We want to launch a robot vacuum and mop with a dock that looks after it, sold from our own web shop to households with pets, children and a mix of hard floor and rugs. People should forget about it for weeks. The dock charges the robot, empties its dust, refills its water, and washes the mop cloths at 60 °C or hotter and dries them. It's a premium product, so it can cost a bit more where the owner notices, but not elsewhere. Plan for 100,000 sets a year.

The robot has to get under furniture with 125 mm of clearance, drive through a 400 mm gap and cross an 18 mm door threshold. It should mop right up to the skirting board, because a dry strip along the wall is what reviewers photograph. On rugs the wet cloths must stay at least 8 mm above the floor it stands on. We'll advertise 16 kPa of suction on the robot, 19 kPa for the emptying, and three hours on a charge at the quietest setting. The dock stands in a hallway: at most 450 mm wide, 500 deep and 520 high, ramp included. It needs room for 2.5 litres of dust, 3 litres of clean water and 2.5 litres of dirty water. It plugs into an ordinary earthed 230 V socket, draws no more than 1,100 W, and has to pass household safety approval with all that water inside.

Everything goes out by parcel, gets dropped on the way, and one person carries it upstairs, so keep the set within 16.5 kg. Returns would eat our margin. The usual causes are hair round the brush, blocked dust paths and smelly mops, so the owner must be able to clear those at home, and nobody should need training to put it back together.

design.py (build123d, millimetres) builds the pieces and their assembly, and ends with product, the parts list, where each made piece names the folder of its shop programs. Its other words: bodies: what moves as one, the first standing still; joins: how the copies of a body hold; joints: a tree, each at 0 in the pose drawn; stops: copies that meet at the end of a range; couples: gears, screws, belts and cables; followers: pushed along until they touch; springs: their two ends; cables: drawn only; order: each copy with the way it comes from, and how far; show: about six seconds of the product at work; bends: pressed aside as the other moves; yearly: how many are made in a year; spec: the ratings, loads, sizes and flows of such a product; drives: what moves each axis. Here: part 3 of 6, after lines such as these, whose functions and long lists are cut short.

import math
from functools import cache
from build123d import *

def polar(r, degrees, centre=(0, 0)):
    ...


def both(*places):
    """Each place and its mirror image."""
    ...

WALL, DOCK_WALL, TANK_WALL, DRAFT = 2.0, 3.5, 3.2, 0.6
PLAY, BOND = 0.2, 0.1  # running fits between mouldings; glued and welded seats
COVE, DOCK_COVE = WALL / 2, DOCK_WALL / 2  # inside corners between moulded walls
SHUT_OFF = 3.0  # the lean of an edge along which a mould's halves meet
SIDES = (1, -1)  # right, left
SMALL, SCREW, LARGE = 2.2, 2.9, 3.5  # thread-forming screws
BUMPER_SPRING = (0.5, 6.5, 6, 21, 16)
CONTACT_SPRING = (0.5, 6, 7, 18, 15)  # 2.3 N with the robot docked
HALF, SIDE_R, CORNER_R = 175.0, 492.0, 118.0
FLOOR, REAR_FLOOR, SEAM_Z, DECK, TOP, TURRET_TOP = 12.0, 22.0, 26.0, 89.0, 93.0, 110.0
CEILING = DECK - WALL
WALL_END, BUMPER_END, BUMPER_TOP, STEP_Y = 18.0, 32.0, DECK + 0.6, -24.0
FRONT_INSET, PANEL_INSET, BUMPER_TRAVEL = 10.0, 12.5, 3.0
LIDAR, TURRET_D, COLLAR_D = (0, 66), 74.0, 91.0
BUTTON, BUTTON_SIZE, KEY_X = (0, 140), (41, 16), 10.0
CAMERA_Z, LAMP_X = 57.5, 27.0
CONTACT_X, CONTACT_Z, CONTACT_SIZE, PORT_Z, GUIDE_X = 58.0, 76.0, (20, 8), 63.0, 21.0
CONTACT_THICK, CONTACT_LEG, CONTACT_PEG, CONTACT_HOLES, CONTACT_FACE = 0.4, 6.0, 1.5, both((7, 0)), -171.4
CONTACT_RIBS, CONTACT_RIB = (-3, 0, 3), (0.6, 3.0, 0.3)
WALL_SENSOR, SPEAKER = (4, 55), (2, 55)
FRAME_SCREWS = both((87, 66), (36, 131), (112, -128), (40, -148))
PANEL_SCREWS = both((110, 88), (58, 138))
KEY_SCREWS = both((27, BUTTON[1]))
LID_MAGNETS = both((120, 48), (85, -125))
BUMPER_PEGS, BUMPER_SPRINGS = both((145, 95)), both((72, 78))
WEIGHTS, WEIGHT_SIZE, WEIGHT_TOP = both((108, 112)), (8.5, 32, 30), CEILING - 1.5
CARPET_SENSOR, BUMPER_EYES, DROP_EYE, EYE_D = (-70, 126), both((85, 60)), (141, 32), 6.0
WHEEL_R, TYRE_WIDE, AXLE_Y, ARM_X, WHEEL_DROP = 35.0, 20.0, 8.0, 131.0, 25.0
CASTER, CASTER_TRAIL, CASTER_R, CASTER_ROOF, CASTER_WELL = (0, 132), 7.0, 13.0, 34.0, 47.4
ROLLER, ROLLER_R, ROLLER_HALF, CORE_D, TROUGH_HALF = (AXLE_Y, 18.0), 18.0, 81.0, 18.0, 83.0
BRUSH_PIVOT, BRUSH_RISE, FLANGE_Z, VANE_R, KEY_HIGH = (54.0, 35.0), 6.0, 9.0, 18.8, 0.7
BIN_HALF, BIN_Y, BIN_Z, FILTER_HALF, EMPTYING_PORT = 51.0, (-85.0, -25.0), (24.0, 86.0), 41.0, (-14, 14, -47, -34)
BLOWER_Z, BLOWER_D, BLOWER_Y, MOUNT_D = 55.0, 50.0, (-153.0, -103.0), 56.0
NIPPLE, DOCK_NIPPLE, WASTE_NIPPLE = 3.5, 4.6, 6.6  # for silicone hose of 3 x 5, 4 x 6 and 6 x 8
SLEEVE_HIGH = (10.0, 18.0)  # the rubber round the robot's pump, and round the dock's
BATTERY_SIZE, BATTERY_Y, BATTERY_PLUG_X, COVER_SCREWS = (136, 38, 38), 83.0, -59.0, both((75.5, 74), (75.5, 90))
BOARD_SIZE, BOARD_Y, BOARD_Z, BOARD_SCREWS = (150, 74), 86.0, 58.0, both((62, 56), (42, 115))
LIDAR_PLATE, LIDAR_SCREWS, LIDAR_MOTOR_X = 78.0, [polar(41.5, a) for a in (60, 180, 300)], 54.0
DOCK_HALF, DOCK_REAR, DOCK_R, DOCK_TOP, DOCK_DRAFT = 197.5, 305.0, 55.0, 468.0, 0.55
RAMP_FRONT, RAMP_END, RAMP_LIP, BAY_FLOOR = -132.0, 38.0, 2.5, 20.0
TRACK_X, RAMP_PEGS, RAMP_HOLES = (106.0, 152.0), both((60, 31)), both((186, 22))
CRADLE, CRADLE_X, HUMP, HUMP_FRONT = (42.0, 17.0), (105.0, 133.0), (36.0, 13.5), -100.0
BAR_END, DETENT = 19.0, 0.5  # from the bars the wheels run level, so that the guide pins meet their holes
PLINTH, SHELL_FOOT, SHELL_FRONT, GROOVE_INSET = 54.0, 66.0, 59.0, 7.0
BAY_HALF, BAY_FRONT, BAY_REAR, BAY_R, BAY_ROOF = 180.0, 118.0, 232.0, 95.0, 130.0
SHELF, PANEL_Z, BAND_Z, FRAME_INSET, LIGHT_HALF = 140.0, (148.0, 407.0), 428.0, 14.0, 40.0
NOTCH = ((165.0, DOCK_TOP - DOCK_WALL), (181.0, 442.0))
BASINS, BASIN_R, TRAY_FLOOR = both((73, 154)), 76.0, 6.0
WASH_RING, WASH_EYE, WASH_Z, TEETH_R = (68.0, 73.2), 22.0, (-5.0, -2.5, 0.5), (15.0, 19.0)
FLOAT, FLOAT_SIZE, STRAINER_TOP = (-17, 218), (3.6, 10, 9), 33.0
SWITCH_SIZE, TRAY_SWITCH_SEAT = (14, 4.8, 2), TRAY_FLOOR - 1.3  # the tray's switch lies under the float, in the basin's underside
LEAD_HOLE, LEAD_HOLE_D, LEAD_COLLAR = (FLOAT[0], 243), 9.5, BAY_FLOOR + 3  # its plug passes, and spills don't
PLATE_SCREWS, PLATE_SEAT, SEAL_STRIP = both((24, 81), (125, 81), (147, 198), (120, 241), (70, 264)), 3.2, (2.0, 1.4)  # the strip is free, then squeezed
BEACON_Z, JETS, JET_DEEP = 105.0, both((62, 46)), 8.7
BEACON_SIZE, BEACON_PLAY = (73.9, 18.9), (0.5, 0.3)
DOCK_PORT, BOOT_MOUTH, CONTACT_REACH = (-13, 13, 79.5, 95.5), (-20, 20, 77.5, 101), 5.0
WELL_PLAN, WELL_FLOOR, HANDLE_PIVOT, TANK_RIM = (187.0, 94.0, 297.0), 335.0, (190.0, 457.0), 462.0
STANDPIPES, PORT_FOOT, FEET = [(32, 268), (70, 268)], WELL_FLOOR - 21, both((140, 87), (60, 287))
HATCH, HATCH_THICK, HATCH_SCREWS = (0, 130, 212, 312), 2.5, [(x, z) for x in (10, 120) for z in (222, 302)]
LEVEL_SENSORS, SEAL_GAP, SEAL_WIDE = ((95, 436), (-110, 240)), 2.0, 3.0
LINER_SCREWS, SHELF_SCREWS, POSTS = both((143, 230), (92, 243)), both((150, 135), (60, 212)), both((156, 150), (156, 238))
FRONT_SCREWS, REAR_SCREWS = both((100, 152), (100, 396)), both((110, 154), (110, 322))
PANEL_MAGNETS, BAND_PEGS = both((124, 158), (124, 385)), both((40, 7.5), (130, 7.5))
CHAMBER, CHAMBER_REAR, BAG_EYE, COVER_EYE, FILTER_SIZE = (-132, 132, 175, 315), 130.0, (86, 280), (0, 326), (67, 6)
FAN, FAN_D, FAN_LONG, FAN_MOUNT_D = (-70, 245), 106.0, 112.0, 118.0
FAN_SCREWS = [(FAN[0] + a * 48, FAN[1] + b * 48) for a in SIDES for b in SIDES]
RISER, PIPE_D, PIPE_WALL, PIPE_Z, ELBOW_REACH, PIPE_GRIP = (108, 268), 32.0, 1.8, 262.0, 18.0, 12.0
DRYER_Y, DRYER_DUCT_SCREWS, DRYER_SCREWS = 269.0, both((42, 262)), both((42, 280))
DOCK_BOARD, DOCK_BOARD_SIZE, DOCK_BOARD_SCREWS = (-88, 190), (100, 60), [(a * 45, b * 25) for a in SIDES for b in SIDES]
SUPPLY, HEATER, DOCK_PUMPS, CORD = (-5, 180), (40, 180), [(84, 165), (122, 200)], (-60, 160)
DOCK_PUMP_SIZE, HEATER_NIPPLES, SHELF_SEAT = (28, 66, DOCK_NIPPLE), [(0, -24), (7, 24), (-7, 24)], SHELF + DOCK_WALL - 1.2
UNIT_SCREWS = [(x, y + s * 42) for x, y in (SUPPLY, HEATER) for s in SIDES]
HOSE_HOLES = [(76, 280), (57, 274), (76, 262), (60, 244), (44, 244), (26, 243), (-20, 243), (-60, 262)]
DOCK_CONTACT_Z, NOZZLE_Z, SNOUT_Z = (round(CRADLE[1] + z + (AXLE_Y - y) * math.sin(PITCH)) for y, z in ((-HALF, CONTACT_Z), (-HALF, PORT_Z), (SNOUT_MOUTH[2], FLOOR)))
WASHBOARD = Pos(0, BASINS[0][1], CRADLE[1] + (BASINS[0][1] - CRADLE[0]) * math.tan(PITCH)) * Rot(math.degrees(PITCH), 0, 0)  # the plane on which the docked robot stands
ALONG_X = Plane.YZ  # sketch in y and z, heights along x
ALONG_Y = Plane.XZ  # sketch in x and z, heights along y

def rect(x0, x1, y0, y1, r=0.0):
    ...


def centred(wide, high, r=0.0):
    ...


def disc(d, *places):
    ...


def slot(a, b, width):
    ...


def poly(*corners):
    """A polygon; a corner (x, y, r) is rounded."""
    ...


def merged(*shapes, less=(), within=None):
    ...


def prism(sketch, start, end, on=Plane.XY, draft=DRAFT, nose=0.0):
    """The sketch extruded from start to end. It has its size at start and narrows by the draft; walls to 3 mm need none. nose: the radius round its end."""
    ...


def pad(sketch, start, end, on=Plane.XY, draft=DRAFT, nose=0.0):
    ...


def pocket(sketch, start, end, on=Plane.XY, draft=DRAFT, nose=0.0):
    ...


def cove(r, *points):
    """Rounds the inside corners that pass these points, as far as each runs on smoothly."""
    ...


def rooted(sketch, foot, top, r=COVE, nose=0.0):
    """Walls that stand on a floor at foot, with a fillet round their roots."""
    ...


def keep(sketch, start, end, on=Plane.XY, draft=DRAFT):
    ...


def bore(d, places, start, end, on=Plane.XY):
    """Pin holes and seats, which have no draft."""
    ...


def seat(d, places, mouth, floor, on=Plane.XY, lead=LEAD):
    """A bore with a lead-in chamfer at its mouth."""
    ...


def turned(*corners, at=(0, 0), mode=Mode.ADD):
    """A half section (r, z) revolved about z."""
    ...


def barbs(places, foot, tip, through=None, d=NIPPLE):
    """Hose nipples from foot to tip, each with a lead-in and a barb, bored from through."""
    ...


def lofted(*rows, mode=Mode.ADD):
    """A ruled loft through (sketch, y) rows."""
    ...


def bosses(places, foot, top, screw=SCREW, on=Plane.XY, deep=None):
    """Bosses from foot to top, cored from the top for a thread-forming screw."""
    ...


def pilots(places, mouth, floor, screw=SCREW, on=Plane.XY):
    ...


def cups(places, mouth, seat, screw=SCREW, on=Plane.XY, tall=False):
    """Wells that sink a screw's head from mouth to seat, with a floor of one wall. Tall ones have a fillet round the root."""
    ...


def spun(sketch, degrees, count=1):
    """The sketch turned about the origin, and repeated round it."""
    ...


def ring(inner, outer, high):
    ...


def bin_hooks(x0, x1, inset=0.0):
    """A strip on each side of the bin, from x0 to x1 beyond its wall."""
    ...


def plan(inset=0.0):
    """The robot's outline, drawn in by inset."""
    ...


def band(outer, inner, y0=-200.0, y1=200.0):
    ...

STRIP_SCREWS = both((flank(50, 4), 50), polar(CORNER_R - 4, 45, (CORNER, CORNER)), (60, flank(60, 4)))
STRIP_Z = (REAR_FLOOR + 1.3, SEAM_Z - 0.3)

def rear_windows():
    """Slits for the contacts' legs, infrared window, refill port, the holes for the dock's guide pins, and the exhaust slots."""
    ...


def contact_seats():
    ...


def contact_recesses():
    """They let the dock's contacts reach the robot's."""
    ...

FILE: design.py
def speaker_holes():
    return disc(1.6, *[(y, z) for y in (-4, 0, 4, 8) for z in range(47, 64, 4)])


def sensor_window(inset):
    y, z = WALL_SENSOR
    return rect(y - 10 + inset, y + 10 - inset, z - 11 + inset, z + 11 - inset, 3 - inset / 2)


def camera_notch():
    """The camera's way through the inner wall."""
    return prism(merged(rect(-56.5, 56.5, 150, 180), within=plan(FRONT_INSET - 3)), SEAM_Z, CAMERA_Z + 25, draft=SHUT_OFF)

def make_upper_frame():
    """Deck, the side wall with its raised rim, and the inner wall behind the bumper."""
    behind = lambda inset: merged(plan(inset), within=rect(-200, 200, -200, WALL_END - inset))
    with BuildPart() as p:
        pad(behind(0), SEAM_Z, DECK + 1)
        pocket(merged(plan(2.7), within=rect(-200, 200, -200, 40)), DECK + 1, DECK - 5, nose=COVE)
        pocket(rect(-26, 26, -180, -168), DECK + 1, DECK - 5)
        pad(plan(FRONT_INSET), SEAM_Z, DECK)
        cove(COVE, (0, FRONT_INSET - HALF, DECK - 5), *both((HALF - FRONT_INSET - 1.6, WALL_END, CAMERA_Z)))
        pocket(behind(WALL), SEAM_Z, CEILING - 5)
        pocket(plan(FRONT_INSET + WALL), SEAM_Z, CEILING, nose=COVE)
        cove(COVE, (0, WALL - HALF, CEILING - 5))
        add(camera_notch(), mode=Mode.SUBTRACT)
        pocket(merged(rect(-BIN_HALF - 1, BIN_HALF + 1, BIN_Y[0] - 1, BIN_Y[1] + 1, 6), bin_hooks(0, 4, -3)), CEILING, DECK)
        bore(TURRET_D - 4, [LIDAR], CEILING, DECK)
        bore(6.8, [(x + LIDAR[0], y + LIDAR[1]) for x, y in LIDAR_SCREWS], CEILING, DECK)
        pad(merged(*[rect(s * 75, s * 76.4, -150, 30) for s in SIDES], rect(-150, 150, 14, 15.4), rect(-130, 130, 120, 121.4)), CEILING, CEILING - 0.8)
        bosses(FRAME_SCREWS, CEILING, CEILING - 12)
        pad(disc(10, *PANEL_SCREWS), CEILING, DECK - 8)
        pocket(disc(6.8, *PANEL_SCREWS), DECK, DECK - 6)
        bore(SCREW + 0.4, PANEL_SCREWS, DECK - 8, DECK - 6)
        bosses(KEY_SCREWS, CEILING, CEILING - 4, SMALL, deep=5.3)
        bore(6, both((KEY_X, BUTTON[1])), CEILING, DECK)
        pad(disc(9.4, *LID_MAGNETS), CEILING, CEILING - 1.5)
        bore(6.04, LID_MAGNETS, DECK, DECK - 2)
        pad(merged(disc(26, *WEIGHTS), less=[disc(23, *WEIGHTS)]), CEILING, WEIGHT_TOP)
        bosses(WEIGHTS, CEILING, WEIGHT_TOP - WEIGHT_SIZE[2] + PLAY, LARGE, deep=10)
        pocket(disc(4.6, *WEIGHTS), DECK, WEIGHT_TOP - WEIGHT_SIZE[2] + 12)
        # Pads that hold the blower down, and the post that stops the brush frame's rise
        pad(merged(*[rect(-8, 8, y - 1, y + 1) for y in (BLOWER_Y[0] + 3, BLOWER_Y[1] - 3)]), CEILING, BLOWER_Z + MOUNT_D / 2)
        stop = BRUSH_PIVOT[1] + (ROLLER[1] - BRUSH_PIVOT[1]) * math.cos(math.radians(BRUSH_RISE)) + (BRUSH_PIVOT[0] - ROLLER[0]) * math.sin(math.radians(BRUSH_RISE)) + ROLLER_R + 4
        pad(merged(rect(56, 64, ROLLER[0] - 3, ROLLER[0] - 0.6), rect(58.8, 61.2, ROLLER[0] - 6, ROLLER[0] + 2)), CEILING, stop)
        for x, z in BUMPER_SPRINGS:
            pad(rect(x - 5.5, x + 5.5, SPRING_SEAT - 1.6, SPRING_SEAT + 1.6), CEILING, z - 5.5)
        bore(SPRING_BORE, BUMPER_SPRINGS, SPRING_SEAT, 170, ALONG_Y)
        bore(EYE_D + BOND, BUMPER_EYES, SPRING_SEAT, 170, ALONG_Y)
        backing = merged(*[rect(s * (CONTACT_X - 15), s * (CONTACT_X + 15), -HALF, CONTACT_FACE + 4) for s in SIDES], within=plan(1.5))
        pad(backing, CEILING - 5, CONTACT_Z - 7.5)
        pocket(rear_windows(), -150, -180, ALONG_Y, 0)
        pocket(contact_seats(), CONTACT_FACE + 2, -180, ALONG_Y, 0)
        pocket(contact_recesses(), CONTACT_FACE + 0.5, -180, ALONG_Y, 0)
        pad(disc(CONTACT_PEG - BOND, *[(s * CONTACT_X + dx, CONTACT_Z) for dx, _ in CONTACT_HOLES for s in SIDES]), CONTACT_FACE + 2, CONTACT_FACE, ALONG_Y)
        pocket(speaker_holes(), -168, -180, ALONG_X, 0)
        pocket(sensor_window(4), 168, 180, ALONG_X, 0)
        pocket(sensor_window(0), HALF - 1.2, 180, ALONG_X, 0)
    return p.part


SPRING_SEAT, SPRING_BORE = 150.0, 7.0


def top_skin(y0, y1, thick):
    """A top panel between two cross lines: a skin with a rounded edge, on a low rim."""
    pad(plan(PANEL_INSET), DECK, TOP)
    fillet(edges().group_by(Axis.Z)[-1], 1.5)
    keep(merged(rect(-200, 200, y0, y1), less=[disc(COLLAR_D + 0.4, LIDAR)]), DECK, TOP)
    pocket(merged(plan(PANEL_INSET + 1.8), less=[disc(COLLAR_D + 4, LIDAR)], within=rect(-200, 200, y0 + 1.8, y1 - 1.8)), DECK, TOP - thick)


def button_plan(grow):
    reach = (BUTTON_SIZE[0] - BUTTON_SIZE[1]) / 2
    return slot((-reach, BUTTON[1]), (reach, BUTTON[1]), BUTTON_SIZE[1] + 2 * grow)


def make_front_panel():
    with BuildPart() as p:
        top_skin(LIDAR[1] + 0.3, 200, WALL)
        pocket(button_plan(0.3), DECK + 1, TOP)
        bosses(PANEL_SCREWS, TOP - WALL, DECK - 6)
    return p.part


def make_lid():
    """Held by four magnets, and lifted by the tab at its rear."""
    with BuildPart() as p:
        top_skin(-200, LIDAR[1] - 0.3, 2.8)
        pad(merged(rect(-17, 17, -180, -161.5), within=plan(0.6)), DECK, DECK + WALL)
        pad(merged(disc(9, *LID_MAGNETS), *[rect(x - 0.75, x + 0.75, -133, 60) for x in (-105, -62, 62, 105)], rect(-150, 150, -5, -3.5), rect(-135, 135, -100, -98.5)), TOP - WALL, DECK + 0.1)
        bore(6.04, LID_MAGNETS, DECK, TOP - WALL)
    return p.part


def make_button_cap():
    """A rubber key mat, trapped by its flange."""
    with BuildPart() as p:
        pad(button_plan(2.5), DECK, TOP - WALL)
        pad(button_plan(0), TOP - WALL, TOP)
        pocket(button_plan(-1.2), DECK, DECK + 1.5)
        pad(disc(4, *both((KEY_X, BUTTON[1]))), DECK + 1.5, CEILING - 2.4)
    return p.part


def key_strip():
    with BuildPart() as p:
        pad(merged(rect(-31, 31, -4, 6, 2), less=[disc(SMALL + 0.3, *both((KEY_SCREWS[0][0], 0)))]), -1.6, 0)
        pad(merged(*[rect(s * KEY_X - 3, s * KEY_X + 3, -3, 3) for s in SIDES]), 0, 1.6)
    return p.part


def camera_opening(inset=0.0):
    z0, z1 = CAMERA_Z - 22.5 + inset, CAMERA_Z + 22.5 - inset
    return poly((-52 + inset, z0, 11 - inset), (52 - inset, z0, 11 - inset), (44 - inset, z1, 13 - inset), (-44 + inset, z1, 13 - inset))


def make_bumper():
    with BuildPart() as p:
        pad(band(0, 3, BUMPER_END), STRIP_Z[1], BUMPER_TOP)
        pad(band(-1.8, 1, BUMPER_END), STRIP_Z[1], STRIP_Z[1] + 3)
        pad(disc(5, *STRIP_SCREWS), STRIP_Z[1], STRIP_Z[1] + 10)
        pilots(STRIP_SCREWS, STRIP_Z[1], STRIP_Z[1] + 8.2, SMALL)
        pocket(camera_opening(), 160, 180, ALONG_Y, 0)
        seat = SPRING_SEAT + BUMPER_SPRING[4] - 0.52
        pad(merged(*[rect(x + s * 1.2, x + s * 3.8, seat, 180) for x, _ in BUMPER_SPRINGS for s in SIDES], within=plan(1.2)), STRIP_Z[1], BUMPER_SPRINGS[0][1] + 4)
    return p.part


def make_bumper_flange():
    """Welded on the bumper, it covers the gap and slides over the deck."""
    with BuildPart() as p:
        pad(plan(0.7), BUMPER_TOP, TOP - 1)
        fillet(edges().group_by(Axis.Z)[-1], 1.2)
        keep(band(0, PANEL_INSET - BUMPER_TRAVEL - 0.5, BUMPER_END + 0.7), BUMPER_TOP, TOP - 1)
    return p.part


def make_bumper_strip():
    """It runs between the chassis and the upper frame; its slots guide and stop the bumper."""
    with BuildPart() as p:
        tabs = [rect(x - math.copysign(6, x), x + math.copysign(12, x), y - 6, y + 9, 2) for x, y in BUMPER_PEGS]
        pad(merged(band(-1.8, FRONT_INSET + WALL, BUMPER_END), *tabs, less=[merged(plan(4.5), within=rect(-50, 50, 0, 200))]), *STRIP_Z)
        pocket(merged(*[rect(x - 2.3, x + 2.3, y - 2.05, y + BUMPER_TRAVEL + 2.05, 1.9) for x, y in BUMPER_PEGS]), *STRIP_Z)
        bore(SMALL + 0.3, STRIP_SCREWS, *STRIP_Z)
    return p.part


def make_camera_bezel():
    """A funnel in the bumper, through which the camera looks."""
    with BuildPart() as p:
        throat = lambda grow: rect(-35.5 - grow, 35.5 + grow, CAMERA_Z - 19 - grow, CAMERA_Z + 19 + grow, 7 + grow)
        lofted((throat(2.4), 164), (camera_opening(0.04), 169.6), (camera_opening(0.11), 176))
        lofted((throat(0), 164), (throat(0.1), 165.2), (camera_opening(1.7), 171), (camera_opening(1.3), 176), mode=Mode.SUBTRACT)
        keep(plan(0.1), SEAM_Z, TOP)
    return p.part


def camera_glass(grow):
    return rect(-15 - grow, 15 + grow, CAMERA_Z - 15.5 - grow, CAMERA_Z + 15.5 + grow, 8 + grow)


def lamp_plan(x, grow=0.0):
    return slot((x, CAMERA_Z - 9), (x, CAMERA_Z + 9), 8 + 2 * grow)


def make_camera_holder():
    """Its tongues drop into two posts of the chassis."""
    with BuildPart() as p:
        pad(rect(-44.2, 44.2, CASTER_ROOF + WALL + 0.3, CAMERA_Z + 24.8), 157.6, 159.5, ALONG_Y)
        pad(rect(-35, 35, CAMERA_Z - 18.5, CAMERA_Z + 18.5, 6.5), 159.5, 166, ALONG_Y)
        pad(rect(-21, 21, CAMERA_Z - 18.4, CAMERA_Z + 18.4, 2), 166, 171, ALONG_Y)
        pocket(rect(-33.2, 33.2, CAMERA_Z - 16.9, CAMERA_Z + 16.9, 5), 157.6, 164, ALONG_Y)
        pocket(rect(-19.2, 19.2, CAMERA_Z - 16.7, CAMERA_Z + 16.7, 1), 164, 169, ALONG_Y)
        pocket(camera_glass(BOND / 2), 169, 171, ALONG_Y)
        pocket(merged(*[lamp_plan(s * LAMP_X, BOND / 2) for s in SIDES]), 164, 166, ALONG_Y)
    return p.part


def camera_module():
    with BuildPart() as p:
        pad(camera_glass(0), 169, 170.4, ALONG_Y)
        pad(rect(-17, 17, CAMERA_Z - 16, CAMERA_Z + 16, 2), 158, 169, ALONG_Y, 0)
        pocket(merged(disc(6, (0, CAMERA_Z - 6.5)), less=[disc(3, (0, CAMERA_Z - 6.5))]), 170.4, 169.6, ALONG_Y)
    return p.part


def lamp():
    with BuildPart() as p:
        pad(lamp_plan(0), 164, 167, ALONG_Y)
        pad(lamp_plan(0, 1), 161, 164, ALONG_Y)
    return p.part


def make_counterweight():
    """The pair puts the robot's centre of mass 10 mm ahead of its axle, so that the caster stays down with a full tank and wet mops lifted."""
    return ring(*WEIGHT_SIZE)


def make_contact():
    """A channel along x, its face on z = 0, and its legs up."""
    (w, h), t = CONTACT_SIZE, CONTACT_THICK
    with BuildPart() as p:
        outer = poly((-h / 2, CONTACT_LEG), (-h / 2, 0, 3 * t), (h / 2, 0, 3 * t), (h / 2, CONTACT_LEG))
        inner = poly((t - h / 2, CONTACT_LEG + 1), (t - h / 2, t, 2 * t), (h / 2 - t, t, 2 * t), (h / 2 - t, CONTACT_LEG + 1))
        pad(merged(outer, less=[inner]), -w / 2, w / 2, ALONG_X, 0)
        bore(CONTACT_PEG, CONTACT_HOLES, 0, t)
    return p.part


def make_ribbed_contact():
    """The dock's contacts have three embossed ribs, which wipe the robot's."""
    wide, long, high = CONTACT_RIB
    with BuildPart() as p:
        add(make_contact())
        for z, mode in ((0, Mode.ADD), (CONTACT_THICK, Mode.SUBTRACT)):
            rib = Solid.make_loft([centred(wide + 2 * grow, long + 2 * grow).face().outer_wire().moved(Pos(0, 0, z + grow - high)) for grow in (high, 0)], ruled=True)
            add([rib.moved(Pos(x, 0)) for x in CONTACT_RIBS], mode=mode)
    return p.part


def board_plan(size, screws):
    with BuildPart() as p:
        pad(merged(rect(-size[0] / 2, size[0] / 2, -size[1] / 2, size[1] / 2, 3), less=[disc(3.2, *screws)]), 0, 1.6)
    return p.part


def make_main_board():
    return board_plan(BOARD_SIZE, [(x, y - BOARD_Y) for x, y in BOARD_SCREWS])


def battery_blades(play):
    return merged(*[rect(-2.5 - play, 2.5 + play, y - 0.4, y + 0.4) for y in (-3, 0, 3)])


def battery_socket():
    """z = 0 is the top of the well's roof."""
    with BuildPart() as p:
        pad(centred(10 - BOND, 10 - BOND, 2), 0, -WALL - 0.5)
        pad(centred(13, 13, 1), 0, 2)
        pocket(battery_blades(0.3), -WALL - 0.5, 1, draft=0)
    return p.part


def battery_pack():
    """Eight 18650 cells with their tabs and protection board in a sleeve. Its blades plug into the socket in the roof of its well."""
    w, long, high = BATTERY_SIZE
    with BuildPart() as p:
        pad(rect(-long / 2, long / 2, 0, high, 9.2), -w / 2, w / 2, ALONG_X, 0)
        pad(battery_blades(0).moved(Pos(BATTERY_PLUG_X, 0)), high, high + 3)
    return p.part


# ---------------------------------------------------------------- the dock: base, ramp and bay


def rear_plan(inset, front, taper=0.0):
    """The dock's outline from y = front back."""
    x, y, r = DOCK_HALF - inset, DOCK_REAR - inset, DOCK_R - inset
    return poly((-x, front), (x, front), (x - taper, y, r), (taper - x, y, r))


def front_plan(inset, end):
    """The dock's outline from its front back to y = end."""
    x, r = DOCK_HALF - inset, DOCK_R - inset
    return merged(poly((-x - 0.6, 120), (0.6 - x, inset, r), (x - 0.6, inset, r), (x + 0.6, 120)), within=rect(-250, 250, -9, end))


def across(*corners):
    """A side view, drawn right across the dock."""
    return prism(poly(*corners), -250, 250, ALONG_X, 0)


def basins(grow):
    """A basin under each mop, and the channel between them."""
    y = BASINS[0][1]
    return [*[disc(2 * (BASIN_R + grow), place) for place in BASINS], rect(BASINS[1][0] + 10, BASINS[0][0] - 10, y - 30 - grow, y + BASIN_R + grow - 1.5)]


def basin_plan(grow):
    return merged(*basins(grow))


def duct_plan(inset):
    a, x = inset, DOCK_HALF - 8
    return poly((a - 16, 98.5 - a), (a - 16, 43 + a, 20 - a), (x - a, 43 + a, 30 - a), (x - a, 286 - a, 45 - a), (RISER[0] - 18 + a, 286 - a), (RISER[0] - 18 + a, 250 + a), (155 + a, 250 + a, 10 + a), (155 + a, 74 - a, 8 + a), (16 - a, 74 - a, 4 + a), (16 - a, 98.5 - a))


def cheek(drop):
    """The plinth's side view."""
    return across((RAMP_END - 9, -1), (RAMP_END - 9, BAY_FLOOR - drop), (68 + drop * 0.4, BAY_FLOOR - drop), (102 + drop * 0.4, PLINTH - drop), (320, PLINTH - drop), (320, -1))


def cradles(grow):
    """The level runs, and at their ends the hollows in which the wheels come to rest."""
    wheel = merged(disc(2 * (WHEEL_R + 1 + grow), (CRADLE[0], CRADLE[1] + WHEEL_R + 1)), rect(BAR_END - grow, CRADLE[0], CRADLE[1] + DETENT - grow, 50))
    return [prism(wheel, s * (CRADLE_X[0] - grow), s * (CRADLE_X[1] + grow), ALONG_X, 0) for s in SIDES]


def duct_wall(inset=0.0):
    return merged(duct_plan(inset), less=[duct_plan(WALL - inset)])


def switch_recess(grow=0.0):
    """The tray switch's seat, and the groove for its lead."""
    seat_plan = centred(SWITCH_SIZE[0] + 0.6 + 2 * grow, SWITCH_SIZE[1] + 0.6 + 2 * grow, 1)
    return merged(seat_plan, rect(-2 - grow, 2 + grow, 0, BAY_REAR + 2 - FLOAT[1])).moved(Pos(*FLOAT))


SEAL_FACE = BAY_FLOOR - DOCK_WALL - WALL


def make_dock_base():
    """A plinth with sloped cheeks, the step that forms the groove under the shell, and the bay's floor."""
    t, under, d = DOCK_WALL, BAY_FLOOR - DOCK_WALL, DOCK_DRAFT
    with BuildPart() as p:
        add(prism(rear_plan(0, RAMP_END), 0, PLINTH, draft=d) & cheek(0))
        pad(rear_plan(GROOVE_INSET, BAY_FRONT), PLINTH, SHELL_FOOT + 6, draft=d)
        bay = rear_plan(GROOVE_INSET + t - 0.3, RAMP_END - 9)
        pocket(bay, SHELL_FOOT + 6, BAY_FLOOR, draft=d, nose=DOCK_COVE)
        pocket(merged(bay, within=rect(-250, 250, 0, BAY_FRONT + 5)), SHELL_FOOT + 6, BAY_FLOOR, draft=d)  # the liner's flange stands in this corner
        inner_wall = prism(rear_plan(GROOVE_INSET + 0.1, 0), PLINTH, under, draft=d)
        add((prism(rear_plan(t, RAMP_END + t), 0, PLINTH, draft=d) & cheek(t)) - inner_wall, mode=Mode.SUBTRACT)
        cove(DOCK_COVE, (0, RAMP_END + t, under))
        cove(t / 3, (0, DOCK_REAR - t, PLINTH - t), *[(0, DOCK_REAR - GROOVE_INSET, z) for z in (PLINTH - t, PLINTH)])
        add([rooted(basin, under, TRAY_FLOOR - t, DOCK_COVE, DOCK_COVE + t) for basin in basins(t)])
        for basin in basins(0):
            pocket(basin, BAY_FLOOR, TRAY_FLOOR, nose=DOCK_COVE)
        pad(merged(duct_wall(), *[rect(s * (CRADLE_X[0] - 2.5), s * (CRADLE_X[1] + 2.5), RAMP_END + 1, CRADLE[0] + 14) for s in SIDES]), under, SEAL_FACE)
        bosses(PLATE_SCREWS, under, PLATE_SEAT + WALL, deep=9)
        add(cradles(0), mode=Mode.SUBTRACT)
        pocket(rect(*DOCK_PORT, 2), under, BAY_FLOOR)
        pocket(switch_recess(), TRAY_FLOOR - t - 1, TRAY_SWITCH_SEAT)
        pad(disc(LEAD_HOLE_D + 2 * WALL, LEAD_HOLE), BAY_FLOOR, LEAD_COLLAR)
        pocket(disc(LEAD_HOLE_D, LEAD_HOLE), under, LEAD_COLLAR)
        pad(disc(PIPE_D + 8, RISER), BAY_FLOOR, BAY_FLOOR + PIPE_GRIP)
        pocket(disc(PIPE_D + 2.9, RISER), BAY_FLOOR + PIPE_GRIP, BAY_FLOOR)
        bore(PIPE_D - 2 * PIPE_WALL, [RISER], under, BAY_FLOOR)
        pad(disc(7.8, *LINER_SCREWS, *DRYER_DUCT_SCREWS), under, BAY_FLOOR - 13)
        pilots(LINER_SCREWS + DRYER_DUCT_SCREWS, BAY_FLOOR, BAY_FLOOR - 11, LARGE)
        ribs = [*[rect(-192, -25, y, y + 2) for y in (56, 70)], *[rect(-192, 84, y, y + 2) for y in (252, 274)], rect(-170, -168, 42, 285), rect(80, 82, 253, 275), rect(-1, 1, 253, 275)]
        add(rooted(merged(*ribs, within=rear_plan(GROOVE_INSET + 2, 0)), under, 3))
        pad(merged(*[slot(place, (place[0], RAMP_END - 4), 12) for place in RAMP_PEGS], *[rect(x - 6, x + 6, RAMP_END - 4, RAMP_END + 1) for x, _ in RAMP_PEGS]), 0, t)
        pad(disc(7.1, *RAMP_PEGS), t, 11)
        pocket(disc(3.4, *RAMP_PEGS), 0, 9)
    return p.part


def make_base_plate():
    """Its channel leads from the emptying port round the tray to the riser. It unscrews from below, to clear a blockage."""
    top = TRAY_FLOOR - DOCK_WALL
    with BuildPart() as p:
        pad(rear_plan(DOCK_WALL + 0.3, RAMP_END + DOCK_WALL + 0.3), 0.2, top)
        add(rooted(duct_wall(), top, SEAL_FACE - SEAL_STRIP[1]))
        pad(disc(17, *FEET), top, 5)
        pocket(disc(12.6, *FEET), 0.2, 3)
        cups(PLATE_SCREWS, 0.2, PLATE_SEAT)
    return p.part


def seal_strip():
    """Laid along the top of the channel's wall."""
    with BuildPart() as p:
        pad(duct_wall(0.1), 0, SEAL_STRIP[0])
    return p.part


def boot_loft(*rows):
    """Through (outline, inset, z) rows."""
    plans = [(rect(x0 + a, x1 - a, y0 + a, y1 - a, 3 - a), z) for (x0, x1, y0, y1), a, z in rows]
    return Solid.make_loft([s.face().outer_wire().moved(Pos(0, 0, z)) for s, z in plans], ruled=True)


def boot_bore(inset):
    return boot_loft((DOCK_PORT, inset, BAY_FLOOR - DOCK_WALL - 1.5), (DOCK_PORT, inset, BAY_FLOOR + 1.2), (BOOT_MOUTH, inset + 0.8, BAY_FLOOR + 5), (BOOT_MOUTH, inset, SNOUT_Z + 1))


def make_port_boot():
    """A soft funnel, buttoned into the emptying port. The robot's snout presses its lip down by a millimetre."""
    under = BAY_FLOOR - DOCK_WALL
    with BuildPart() as p:
        add(boot_loft((DOCK_PORT, 0.5, under - 1.5), (DOCK_PORT, -0.7, under)))
        add(boot_loft((DOCK_PORT, -0.15, under), (DOCK_PORT, -0.15, BAY_FLOOR)))
        add(boot_loft((DOCK_PORT, -2, BAY_FLOOR), (BOOT_MOUTH, 0.8, BAY_FLOOR + 4), (BOOT_MOUTH, 0, SNOUT_Z + 1)))
        add(boot_bore(1.2), mode=Mode.SUBTRACT)
    return p.part


def ramp_height(y):
    return RAMP_LIP + (BAY_FLOOR - RAMP_LIP) * (y - RAMP_FRONT) / (RAMP_END - RAMP_FRONT)


def ramp_notches():
    """They clear the plinth's front corners and its tongues."""
    corners = [prism(rect(s * (DOCK_HALF - 4.4), s * (DOCK_HALF + 2), 12.6, 40), 0, 9, draft=SHUT_OFF) for s in SIDES]
    return corners + [prism(rect(x - 6.4, x + 6.4, y - 6.6, 40), 0, DOCK_WALL, draft=SHUT_OFF) for x, y in RAMP_PEGS]


def make_ramp():
    """Two ribbed tracks that end in a bar ahead of each cradle, and a hump between them for the caster."""
    t, end = 3.2, RAMP_END - 0.3
    outline = lambda a: poly((a - DOCK_HALF, end - a), (a - DOCK_HALF, RAMP_FRONT + a, DOCK_R - a), (DOCK_HALF - a, RAMP_FRONT + a, DOCK_R - a), (DOCK_HALF - a, end - a))
    slope = lambda drop: across((-140, -9), (-140, ramp_height(-140) - drop), (50, ramp_height(50) - drop), (50, -9))

    def crown(drop):
        half, top = HUMP[0] - 0.4 * drop, HUMP[1] - drop
        hump = prism(poly((-half - 22, top - 19), (half + 22, top - 19), (half, top), (-half, top)), -140, 0, ALONG_Y, 0)
        return slope(drop) + (hump & across((HUMP_FRONT - 60, top - 18.5), (HUMP_FRONT, top), (9, top), (9, top - 18.5)))

    def bars(inset, *section):
        return [prism(poly(*[(BAR_END + dy, ramp_height(BAR_END + dy) + dz) for dy, dz in section]), s * (TRACK_X[0] - 6 + inset), s * (TRACK_X[1] - 4 - inset), ALONG_X, 0) for s in SIDES]

    with BuildPart() as p:
        add(prism(outline(0), 0, BAY_FLOOR + 1) & crown(0))
        add(bars(0, (-15, -0.5), (-4.5, 2.5), (-3, 2.4), (0, -0.5)))
        roof = crown(t) + bars(2, (-13.7, -3.4), (-4.4, -0.7), (-3.8, -0.7), (-1.5, -3.4))
        ribs = merged(*[rect(x - 0.8, x + 0.8, -140, 50) for x in (-175, -140, -118, -80, -30, 30, 80, 118, 140, 175)], *[rect(-200, 200, y - 0.8, y + 0.8) for y in (-60, -15)], *[rect(x - 5.4, x + 5.4, y - 5.4, 50, 5) for x, y in RAMP_PEGS])
        add((prism(merged(outline(t), less=[ribs]), 0, BAY_FLOOR, draft=0.6) & roof) - cradles(2.5), mode=Mode.SUBTRACT)
        pocket(disc(7.08, *RAMP_PEGS), DOCK_WALL, 16)
        pocket(disc(4, *RAMP_HOLES), BAY_FLOOR, BAY_FLOOR - 8)
        add(ramp_notches(), mode=Mode.SUBTRACT)
        for s in SIDES:
            teeth = [(y + dy, ramp_height(y + dy) + dz) for y in range(-124, -12, 8) for dy, dz in ((0, -0.3), (3, 1.3), (4.5, 1.3), (5.2, -0.3))]
            pad(poly(*teeth, (teeth[-1][0], teeth[-1][1] - 0.5), (teeth[0][0], teeth[0][1] - 0.5)), s * TRACK_X[0], s * TRACK_X[1], ALONG_X, 0)
        add(cradles(0), mode=Mode.SUBTRACT)
    return p.part


def make_wash_tray():
    """Two basins that drain to the strainer between them, with ribs to carry the washboard and a post for the float. A splash wall behind each carries a tab to lift it by."""
    floor = TRAY_FLOOR + WALL
    with BuildPart() as p:
        pad(basin_plan(-0.4), BAY_FLOOR, TRAY_FLOOR, nose=WALL)
        pad(merged(basin_plan(7), within=bay_plan(-1, 0), less=[rect(BOOT_MOUTH[0] - 1.5, BOOT_MOUTH[1] + 1.5, 0, BOOT_MOUTH[3] + 1.5)]), BAY_FLOOR, BAY_FLOOR + WALL)
        pocket(basin_plan(-0.4 - WALL), BAY_FLOOR + WALL, floor)
        for x, y in BASINS:
            ribs = spun(rect(60, BASIN_R - 1.6, -0.9, 0.9), 45 if x > 0 else 15, 3).moved(Pos(x, y))
            add(prism(ribs, floor, BAY_FLOOR) - WASHBOARD * prism(centred(400, 200), WASH_Z[0], 9, draft=0))
            rim = merged(disc(2 * BASIN_R + 0.6, (x, y)), less=[disc(2 * BASIN_R - 4, (x, y))])
            for sector, high in ((65, 20), (5.4, 34)):
                pad(merged(rim, within=poly((x, y), (x, y + 180), polar(180, 90 - math.copysign(sector, x), (x, y)))), BAY_FLOOR + WALL, BAY_FLOOR + high)
        bosses(BASINS, floor, floor + 8.2, SMALL, deep=8)
        pad(disc(FLOAT_SIZE[0] - 0.5, FLOAT), floor, STRAINER_TOP - WALL - 0.5)
    return p.part


def make_washboard():
    """It lies parallel to the docked pads, and its nubs push them 3.5 mm up their stroke. The rear arm of each ring is a gutter, which leads the jet's water in under the pad."""
    (inner, outer), (under, top, tip), x = WASH_RING, WASH_Z, BASINS[0][0]
    rear = math.degrees(math.atan2(outer, JETS[0][0] - x))
    windows = merged(disc(2 * inner), less=[spun(rect(0, outer, -6.7, 6.7), rear, 3), disc(2 * WASH_EYE + 8)])
    gutter = merged(rect(WASH_EYE + 1, outer + 1, -7, 7), less=[merged(rect(0, outer, -5.5, 5.5), within=disc(2 * outer - 2.4))], within=disc(2 * outer + 0.4))
    nubs = disc(2.4, *[(r + side * 1.5, side * 3.5) for r in range(27, 70, 6) for side in SIDES])
    with BuildPart() as p:
        pad(merged(disc(2 * outer), rect(-x, -inner - 1, -14, 14), less=[windows, disc(2 * WASH_EYE)], within=rect(-x, 80, -80, 80)).moved(Pos(x, 0)), under, top)
        pad(spun(gutter, rear).moved(Pos(x, 0)), under, tip)
        pad(merged(spun(nubs, rear + 120), spun(nubs, rear + 240)).moved(Pos(x, 0)), top, tip)
        mirror(about=Plane.YZ)
    return p.part


def make_tray_scraper():
    """Its four teeth stand in the pad's pile, inside the washboard's eye. The pad turns it, and its blade sweeps the basin under the washboard."""
    with BuildPart() as p:
        pad(disc(9.4), 0.2, 8)
        pad(merged(poly((4, -1.2), (56, -1), (56, 1), (4, 1.2)), spun(rect(4, TEETH_R[1], -1, 1), 0, 4)), 0.2, 4.9)
        pad(spun(rect(TEETH_R[0], TEETH_R[1] - 0.1, -0.9, 0.9), 0, 4), 4.9, 13.5)
        pocket(disc(5.25), 0, 8)
    return p.part


def strainer_plan(a):
    return poly((a - 9, 198 + a), (9 - a, 198 + a), (36 - 2.4 * a, 225.9 - a), (2.4 * a - 36, 225.9 - a))


def strainer_windows():
    """The slots, and the way in for the pickup."""
    slots = merged(*[rect(x - 0.9, x + 0.9, 190, 216) for x in range(-20, 21, 4)])
    return [prism(outline, TRAY_FLOOR + WALL, top, draft=SHUT_OFF) for outline, top in ((slots, 16), (rect(-6, 15, 220, 230), STRAINER_TOP - WALL))]


def make_strainer():
    """A slotted hood over the waste pickup and the float."""
    with BuildPart() as p:
        pad(strainer_plan(0), TRAY_FLOOR + WALL, STRAINER_TOP)
        pocket(strainer_plan(WALL), TRAY_FLOOR + WALL, STRAINER_TOP - WALL)
        add(strainer_windows(), mode=Mode.SUBTRACT)
    return p.part


def bay_plan(grow, front):
    x, y = BAY_HALF + grow, BAY_REAR + grow
    return poly((-x, front), (x, front), (x, y, BAY_R + grow), (-x, y, BAY_R + grow))


def bay_windows():
    contacts = [rect(x - 12.5, x + 12.5, z - 6.7, z + 6.7, 1) for x, z in both((CONTACT_X, DOCK_CONTACT_Z))]
    beacon = centred(*[size + play for size, play in zip(BEACON_SIZE, BEACON_PLAY)], 3).moved(Pos(0, BEACON_Z))
    return merged(*contacts, beacon, disc(10 + BOND, (0, NOZZLE_Z)), disc(12 + BOND, *both((GUIDE_X, NOZZLE_Z))), disc(6 + BOND, *JETS))


def make_bay_liner():
    t, d = DOCK_WALL, DOCK_DRAFT
    with BuildPart() as p:
        pad(bay_plan(t, BAY_FRONT + 1), BAY_FLOOR, BAY_ROOF + t, draft=d)
        pad(rect(-186.6, 186.6, BAY_FRONT - 0.6, BAY_FRONT + 3.4), BAY_FLOOR, SHELF, draft=d)
        pad(merged(*[slot(c, (c[0] * 0.9, c[1] - 16), 11) for c in LINER_SCREWS]), BAY_FLOOR, BAY_FLOOR + t)
        pocket(bay_plan(0, BAY_FRONT - 9), BAY_FLOOR, BAY_ROOF, draft=d)
        bore(LARGE + 0.4, LINER_SCREWS, BAY_FLOOR, BAY_FLOOR + t)
        bosses(SHELF_SCREWS, BAY_ROOF + t, SHELF, LARGE, deep=8)
        pad(merged(*[rect(x - 0.9, x + 0.9, BAY_FRONT + 2, 205) for x in (-110, -20, 20, 110)]), BAY_ROOF + t, SHELF)
        pocket(rect(-32, 32, BAY_REAR - 5, BAY_REAR + 9), BAY_FLOOR, BAY_FLOOR + 20)
        pocket(bay_windows(), BAY_REAR - 4, BAY_REAR + 9, ALONG_Y, 0)
    return p.part


def make_nozzle_block():
    """The refill nozzle between two pointed guide pins; z points into the bay."""
    with BuildPart() as p:
        pad(rect(-GUIDE_X - 8, GUIDE_X + 8, -7.5, 7.5, 3), -WALL, 0)
        for place in both((GUIDE_X, 0)):
            turned((0, 0), (6, 0), (5.9, 8.5), (3.6, 8.5), (3.5, 15), (1.5, 20), (0, 20), at=place)
            turned((0, -WALL), (4, -WALL), (3.9, 6.5), (1.7, 6.5), (1.6, 14), (0, 16), at=place, mode=Mode.SUBTRACT)
        barbs([(0, 0)], -WALL, -10, d=DOCK_NIPPLE)
        turned((0, -WALL), (5, -WALL), (5, 0), (4.9, 8.5), (3.5, 8.5), (3.45, 13), (2.4, 16), (0, 16))
        pocket(disc(2.8), 16, -10)
    return p.part

def nozzle_elbow():
    """A silicone elbow: its socket opens toward +z, and its nipple points along x."""
    with BuildPart() as p:
        barbs([(0, 0)], 2, 13, 0, DOCK_NIPPLE)
        add(p.part.rotate(Axis.Y, 90), mode=Mode.REPLACE)
        pad(disc(8), -3.2, 9, draft=0)
        seat(DOCK_NIPPLE - 0.1, [(0, 0)], 9, -1.5)
        bore(2.6, [(0, 0)], 0, 6, ALONG_X)
    return p.part


def make_wash_jet():
    """A hood that turns the water down into the basin; z points into the bay, and y up."""
    with BuildPart() as p:
        for end in (-6, 6):
            pad(rect(-6, 6, 0, JET_DEEP, 0.8), 0, end, ALONG_Y)
        pocket(rect(-2.5, 2.5, JET_DEEP - 2.7, JET_DEEP - 1.3), -6, 2, ALONG_Y)
        pocket(rect(-4.2, 4.2, 1.6, JET_DEEP - 4.2), -6, -3, ALONG_Y)
        pad(disc(6), 0.5, -3, draft=0)
        barbs([(0, 0)], -3, -11, d=DOCK_NIPPLE)
        pocket(disc(2.4), -11, JET_DEEP - 2)
    return p.part


def make_contact_housing():
    """z points into the bay's wall."""
    with BuildPart() as p:
        pad(rect(-14.5, 14.5, -8.5, 8.5, 2.5), -WALL, CONTACT_REACH)
        pad(rect(-12.48, 12.48, -6.68, 6.68, 1), CONTACT_REACH, CONTACT_SPRING[4] + WALL)
        pocket(rect(-11.25, 11.25, -5.25, 5.25), -WALL, CONTACT_SPRING[4])
        bore(4.8, [(0, 0)], CONTACT_SPRING[4], CONTACT_SPRING[4] + WALL)
        bore(2.2, [(7, 0)], CONTACT_SPRING[4], CONTACT_SPRING[4] + WALL)
    return p.part


CONTACT_TRAVEL = 4.0


def make_contact_carrier():
    with BuildPart() as p:
        pad(rect(-11.05, 11.05, -5.05, 5.05), -WALL, CONTACT_SPRING[4] - CONTACT_TRAVEL)
        pocket(rect(-9.4, 9.4, -3.4, 3.4), CONTACT_SPRING[4] - CONTACT_TRAVEL, 0)
        pad(rect(-9.9, 9.9, -3.57, 3.57), -WALL, -6.8)
        pocket(rect(-5.2, 5.2, -2.1, 2.1), -6.8, -WALL)
        pad(disc(CONTACT_PEG - BOND, *CONTACT_HOLES), -6.8, -WALL - CONTACT_LEG)
        pad(disc(4.9), 0, CONTACT_SPRING[4] + WALL)
        pilots([(0, 0)], CONTACT_SPRING[4] + WALL, 9, SMALL)
        bore(2, [(4.2, 0)], -WALL, 0)
    return p.part


def dryer_mouth():
    """The way out for the air, and a notch in either side of it."""
    cuts = ((rect(-31.5, 31.5, BAY_REAR, DRYER_Y - 8), 20), (rect(28, 36, BAY_REAR + 0.5, 250.3), 19.5), (rect(-36, -28, BAY_REAR + 0.5, 246.4), 9))
    return [prism(outline, BAY_FLOOR, BAY_FLOOR + high, draft=SHUT_OFF) for outline, high in cuts]


def make_dryer_duct():
    """It leads warm air down from the shelf, and forward onto the pads. Three hoses and the float switch's lead pass its mouth."""
    with BuildPart() as p:
        pad(rect(-34, 34, DRYER_Y - 17, DRYER_Y + 17, 4), BAY_FLOOR, SHELF)
        pad(rect(-33.5, 33.5, BAY_REAR + DOCK_WALL + 0.2, DRYER_Y - 10), BAY_FLOOR, BAY_FLOOR + 22)
        pad(slot(*DRYER_DUCT_SCREWS, 11), BAY_FLOOR, BAY_FLOOR + DOCK_WALL)
        pocket(rect(-32, 32, DRYER_Y - 15, DRYER_Y + 15, 2.5), BAY_FLOOR, SHELF)
        add(dryer_mouth(), mode=Mode.SUBTRACT)
        bore(LARGE + 0.4, DRYER_DUCT_SCREWS, BAY_FLOOR, BAY_FLOOR + DOCK_WALL)
    return p.part


# ---------------------------------------------------------------- the dock: tower


LUG_FRONT, LUG_REAR, FRAME_TOP = FRAME_INSET + 5, DOCK_REAR - 8, WELL_FLOOR - 8
POST_TOP = FRAME_TOP - DOCK_WALL
FLARE_INSET = 5.0  # the inner face of the groove's flare, at its top


def lugs(places, face, way, foot, sunk=0.0):
    """Upright lugs with a cross hole, for a screw along y; sunk: how far they reach into a rounded edge."""
    for x, z in places:
        up = math.copysign(1, z - foot)
        pad(rect(x - 3.6, x + 3.6, face, face + way * 11), foot - up * sunk, z + up * 4)
        pocket(rect(x - 1.6, x + 1.6, face + way * 2, face + way * 9), foot - up * (DOCK_WALL + sunk), z - up * 3.4)
    pocket(disc(0.8 * LARGE, *places), face - way * 2, face + way * 12, ALONG_Y)


def make_shelf():
    """The roof of the bay. It carries the machinery, and the tank well on four posts."""
    top, t = SHELF + DOCK_WALL, DOCK_WALL
    board = [(x + DOCK_BOARD[0], y + DOCK_BOARD[1]) for x, y in DOCK_BOARD_SCREWS]
    with BuildPart() as p:
        outline = lambda a: merged(front_plan(FRAME_INSET + t + 0.4 + a, 70), rear_plan(5.8 + a, SHELL_FRONT + 0.4 + a))
        pad(outline(0), SHELF, top)
        pad(merged(outline(0), less=[outline(2.6)]), top, top + 3)
        pad(merged(*[rect(-190, 190, y - 1, y + 1) for y in (66, 96, 126)], *[rect(x - 1, x + 1, 19, 126) for x in (-135, -45, 45, 135)]), top, top + 10)
        pad(disc(24, *POSTS), top, POST_TOP)
        pocket(disc(18.6, *POSTS), SHELF, POST_TOP - t)
        pad(disc(7.6, *POSTS), POST_TOP - t, POST_TOP - 13)
        pilots(POSTS, POST_TOP, POST_TOP - 11.5, LARGE)
        bosses(board, top, top + 7, deep=8.5)
        bosses(UNIT_SCREWS + DRYER_SCREWS, top, top + 8, LARGE, deep=9.5)
        pad(merged(rect(-32, 32, DRYER_Y - 15, DRYER_Y + 15, 3), less=[rect(-29.5, 29.5, DRYER_Y - 12.5, DRYER_Y + 12.5, 1)]), top, top + 8)
        pocket(rect(-29.5, 29.5, DRYER_Y - 12.5, DRYER_Y + 12.5, 1), SHELF, top)
        pad(merged(disc(DOCK_PUMP_SIZE[0] + 8, *DOCK_PUMPS), less=[disc(DOCK_PUMP_SIZE[0] + 2.9, *DOCK_PUMPS)]), top, top + SLEEVE_HIGH[1])
        bore(PIPE_D + 1, [RISER], SHELF, top)
        bore(13, HOSE_HOLES, SHELF, top)
        bore(LARGE + 0.4, SHELF_SCREWS, SHELF, top)
        bore(7.6, SHELF_SCREWS, SHELF_SEAT, top)
        lugs(FRONT_SCREWS[:2], LUG_FRONT, 1, top)
        lugs(REAR_SCREWS[:2], LUG_REAR, -1, top)
    return p.part


FRAME_FOOT = SHELF + DOCK_WALL + 10


def frame_side():
    """What lies behind the frame's leaning front edge."""
    front, high = SHELL_FRONT + 2, FRAME_TOP - FRAME_FOOT
    return across((front, FRAME_FOOT), (DOCK_REAR, FRAME_FOOT), (DOCK_REAR, FRAME_TOP), (front + high * math.tan(math.radians(SHUT_OFF)), FRAME_TOP))


def frame_window():
    return prism(rect(-143, 143, 221, DOCK_REAR + 30, 15), FRAME_FOOT, FRAME_TOP, draft=SHUT_OFF)


def make_inner_frame():
    """A hood over the machinery, open to the front and the rear. Its deck and its ribbed sides carry the full tanks."""
    t, foot, front = DOCK_WALL, FRAME_FOOT, SHELL_FRONT + 2
    with BuildPart() as p:
        add(prism(rear_plan(7, front - 2), foot, FRAME_TOP, draft=DOCK_DRAFT) & frame_side())
        pocket(rear_plan(7 + t, front - 9), foot, POST_TOP, draft=DOCK_DRAFT, nose=DOCK_COVE)
        pad(merged(*[rect(s * 160, s * 187.5, y - 1.3, y + 1.3) for y in (75, 110, 195) for s in SIDES]), POST_TOP, POST_TOP - 60)
        add(frame_window(), mode=Mode.SUBTRACT)
        pad(merged(*[rect(-180, 180, y - 1, y + 1) for y in (73, 100, 130, 170, 200, 222)], *[rect(x - 1, x + 1, 73, 222) for x in (-120, -60, 0, 60, 120)], less=[rect(LEVEL_SENSORS[0][0] - 4, LEVEL_SENSORS[0][0] + 4, 80, 230)]), FRAME_TOP, WELL_FLOOR - t)
        bore(LARGE + 0.4, POSTS, POST_TOP, FRAME_TOP)
    return p.part


def hatch_plan(grow):
    x0, x1, z0, z1 = HATCH
    return rect(x0 - grow, x1 + grow, z0 - grow, z1 + grow, 8 + grow)


HATCH_SEAT = DOCK_REAR - HATCH_THICK


def make_tower_shell():
    """Both sides and the back, with a hatch through which the tank well's hoses and plug are joined."""
    t, (front, rear) = DOCK_WALL, NOTCH
    with BuildPart() as p:
        pad(merged(rear_plan(0, SHELL_FRONT, 2.3), less=[rear_plan(t, SHELL_FRONT - 1, 2.3)]), SHELL_FOOT, DOCK_TOP, draft=0)
        side = [(SHELL_FRONT, front[1]), (front[0], front[1] - 1), (rear[0] - 0.3, rear[1]), (DOCK_REAR + 1, rear[1] - 1.2), (DOCK_REAR + 1, SHELL_FOOT + 1.8), (BAY_FRONT - 3, SHELL_FOOT), (SHELL_FRONT + 4, PANEL_Z[0] - 2), (SHELL_FRONT, PANEL_Z[0] - 1)]
        add(across(*side), mode=Mode.INTERSECT)
        pad(disc(13.4, *REAR_SCREWS), DOCK_REAR - 1, LUG_REAR + 0.2, ALONG_Y)
        pocket(disc(8, *REAR_SCREWS), DOCK_REAR, LUG_REAR + t, ALONG_Y)
        bore(LARGE + 0.4, REAR_SCREWS, LUG_REAR, LUG_REAR + t, ALONG_Y)
        vents = [slot((x, FAN[1] - 40), (x, FAN[1] + 40), 3) for x in range(FAN[0] - 48, FAN[0] + 49, 8)] + [slot((x, 165), (x, 205), 3) for x in range(4, 61, 8)]
        pocket(merged(*vents, disc(12, CORD)), DOCK_REAR, DOCK_REAR - t, ALONG_Y)
        pad(hatch_plan(2), HATCH_SEAT, HATCH_SEAT - 2.5, ALONG_Y)
        pocket(hatch_plan(0), DOCK_REAR, HATCH_SEAT, ALONG_Y)
        pocket(merged(hatch_plan(-5), less=[disc(14, *HATCH_SCREWS)]), HATCH_SEAT, HATCH_SEAT - 2.5, ALONG_Y)
        pad(disc(6.8, *HATCH_SCREWS), HATCH_SEAT - 2.5, HATCH_SEAT - 10, ALONG_Y)
        pilots(HATCH_SCREWS, HATCH_SEAT, HATCH_SEAT - 8.5, on=ALONG_Y)
    return p.part


def make_rear_cover():
    with BuildPart() as p:
        pad(hatch_plan(-0.3), HATCH_SEAT, DOCK_REAR, ALONG_Y)
        bore(SCREW + 0.4, HATCH_SCREWS, HATCH_SEAT, DOCK_REAR, ALONG_Y)
    return p.part


def chamber_plan(grow):
    x0, x1, z0, z1 = CHAMBER
    return rect(x0 - grow, x1 + grow, z0 - grow, z1 + grow, 14 + grow)


def housing_room(inset):
    """The plan behind the tower's inner front. It opens out toward the rear."""
    r = DOCK_R - inset
    front = DOCK_HALF - DOCK_R - 0.2 + r * math.tan(math.radians(45 - SHUT_OFF / 2))
    rear = front + 100 * math.tan(math.radians(SHUT_OFF))
    return poly((-rear, inset + 100), (-front, inset, r), (front, inset, r), (rear, inset + 100))


def make_bag_housing():
    """The tower's inner front: the groove under the band with its bead, and the chamber of the dust bag. The fan's grille has slots of 4 mm."""
    t, face, rear, end, inlet = DOCK_WALL, FRAME_INSET, CHAMBER_REAR + DOCK_WALL, SHELL_FRONT - 0.2, (RISER[0], PIPE_Z)
    flare = lambda outline: prism(outline, BAND_Z, BAND_Z - 14, draft=43)
    with BuildPart() as p:
        pad(front_plan(face, end), SHELF, BAND_Z, draft=0)
        add(flare(front_plan(0.9, 110)))
        bead = prism(front_plan(face - 3, end), PANEL_Z[1], BAND_Z, draft=0) & prism(rect(-250, 250, PANEL_Z[1] + 0.6, PANEL_Z[1] + 4.6), end, -1, ALONG_Y, DOCK_DRAFT)
        add(bead - prism(light_plan(0.1).moved(Pos(0, -1)) + light_plan(0.1).moved(Pos(0, 1)), 0, face, ALONG_Y, 0))
        flange = [(DOCK_HALF - 0.5, end), (DOCK_HALF - 0.5, end - t), (DOCK_HALF - face - 0.2, end - t, DOCK_COVE), (DOCK_HALF - face - 0.3, end - 2 * t)]
        pad(poly(*flange, *[(-x, *rest) for x, *rest in flange[::-1]]), PANEL_Z[0] - 1, BAND_Z, draft=0)
        pocket(housing_room(face + t), SHELF, BAND_Z, draft=0)
        add(flare(housing_room(FLARE_INSET)), mode=Mode.SUBTRACT)
        keep(rect(-250, 250, SHELF, BAND_Z), end, -1, ALONG_Y, DOCK_DRAFT)
        pad(chamber_plan(t), face + 0.5, rear, ALONG_Y, nose=DOCK_COVE + t)
        cove(DOCK_COVE, (0, face + t, CHAMBER[3] + t))
        pocket(chamber_plan(0), face, CHAMBER_REAR, ALONG_Y, nose=DOCK_COVE)
        pad(disc(PIPE_D, inlet), CHAMBER_REAR, CHAMBER_REAR - 18, ALONG_Y)
        pad(disc(PIPE_D + 8, inlet), rear, rear + PIPE_GRIP, ALONG_Y)
        pocket(disc(PIPE_D + 2.9, inlet), rear + PIPE_GRIP, rear, ALONG_Y)
        bore(EYE_D + BOND, [BAG_EYE], CHAMBER_REAR, rear, ALONG_Y)
        bore(EYE_D + BOND, [COVER_EYE], face - 1, face + t + 1, ALONG_Y)
        pocket(disc(PIPE_D - 4.4, inlet), CHAMBER_REAR - 18, rear, ALONG_Y)
        grille = merged(*[merged(disc(d), less=[disc(d - 8)]) for d in range(19, 59, 13)], less=[spun(rect(0, 40, -1.3, 1.3), 0, 8)])
        pocket(grille.moved(Pos(*FAN)), CHAMBER_REAR, rear, ALONG_Y)
        pad(spun(rect(FILTER_SIZE[0] / 2 - 0.5, 60, -0.9, 0.9), 22.5, 8).moved(Pos(*FAN)), CHAMBER_REAR, CHAMBER_REAR - FILTER_SIZE[1], ALONG_Y)
        pad(disc(7.8, *FAN_SCREWS), CHAMBER_REAR, CHAMBER_REAR - 10, ALONG_Y)
        pilots(FAN_SCREWS, rear, rear - 11, LARGE, ALONG_Y)
        pad(merged(disc(9, *FRONT_SCREWS), disc(14, *PANEL_MAGNETS)), face + t, LUG_FRONT - 0.1, ALONG_Y)
        bore(LARGE + 0.4, FRONT_SCREWS, face, LUG_FRONT, ALONG_Y)
        bore(10.04, PANEL_MAGNETS, face, face + 3, ALONG_Y)
        pocket(light_plan(), face - 0.1, face + t - 0.1, ALONG_Y)
        pocket(light_plan(), face + 1, face + t + 0.9, ALONG_Y)
    return p.part


def light_plan(grow=0.0):
    return rect(-LIGHT_HALF - grow, LIGHT_HALF + grow, PANEL_Z[1] + 0.6 - grow, PANEL_Z[1] + 4.6 + grow, 1)


def make_light_bar():
    with BuildPart() as p:
        pad(light_plan(-0.07), FRAME_INSET + DOCK_WALL, FRAME_INSET - 5, ALONG_Y)
        pad(light_plan(1.6), FRAME_INSET + DOCK_WALL, FRAME_INSET + DOCK_WALL + 1.5, ALONG_Y)
    return p.part
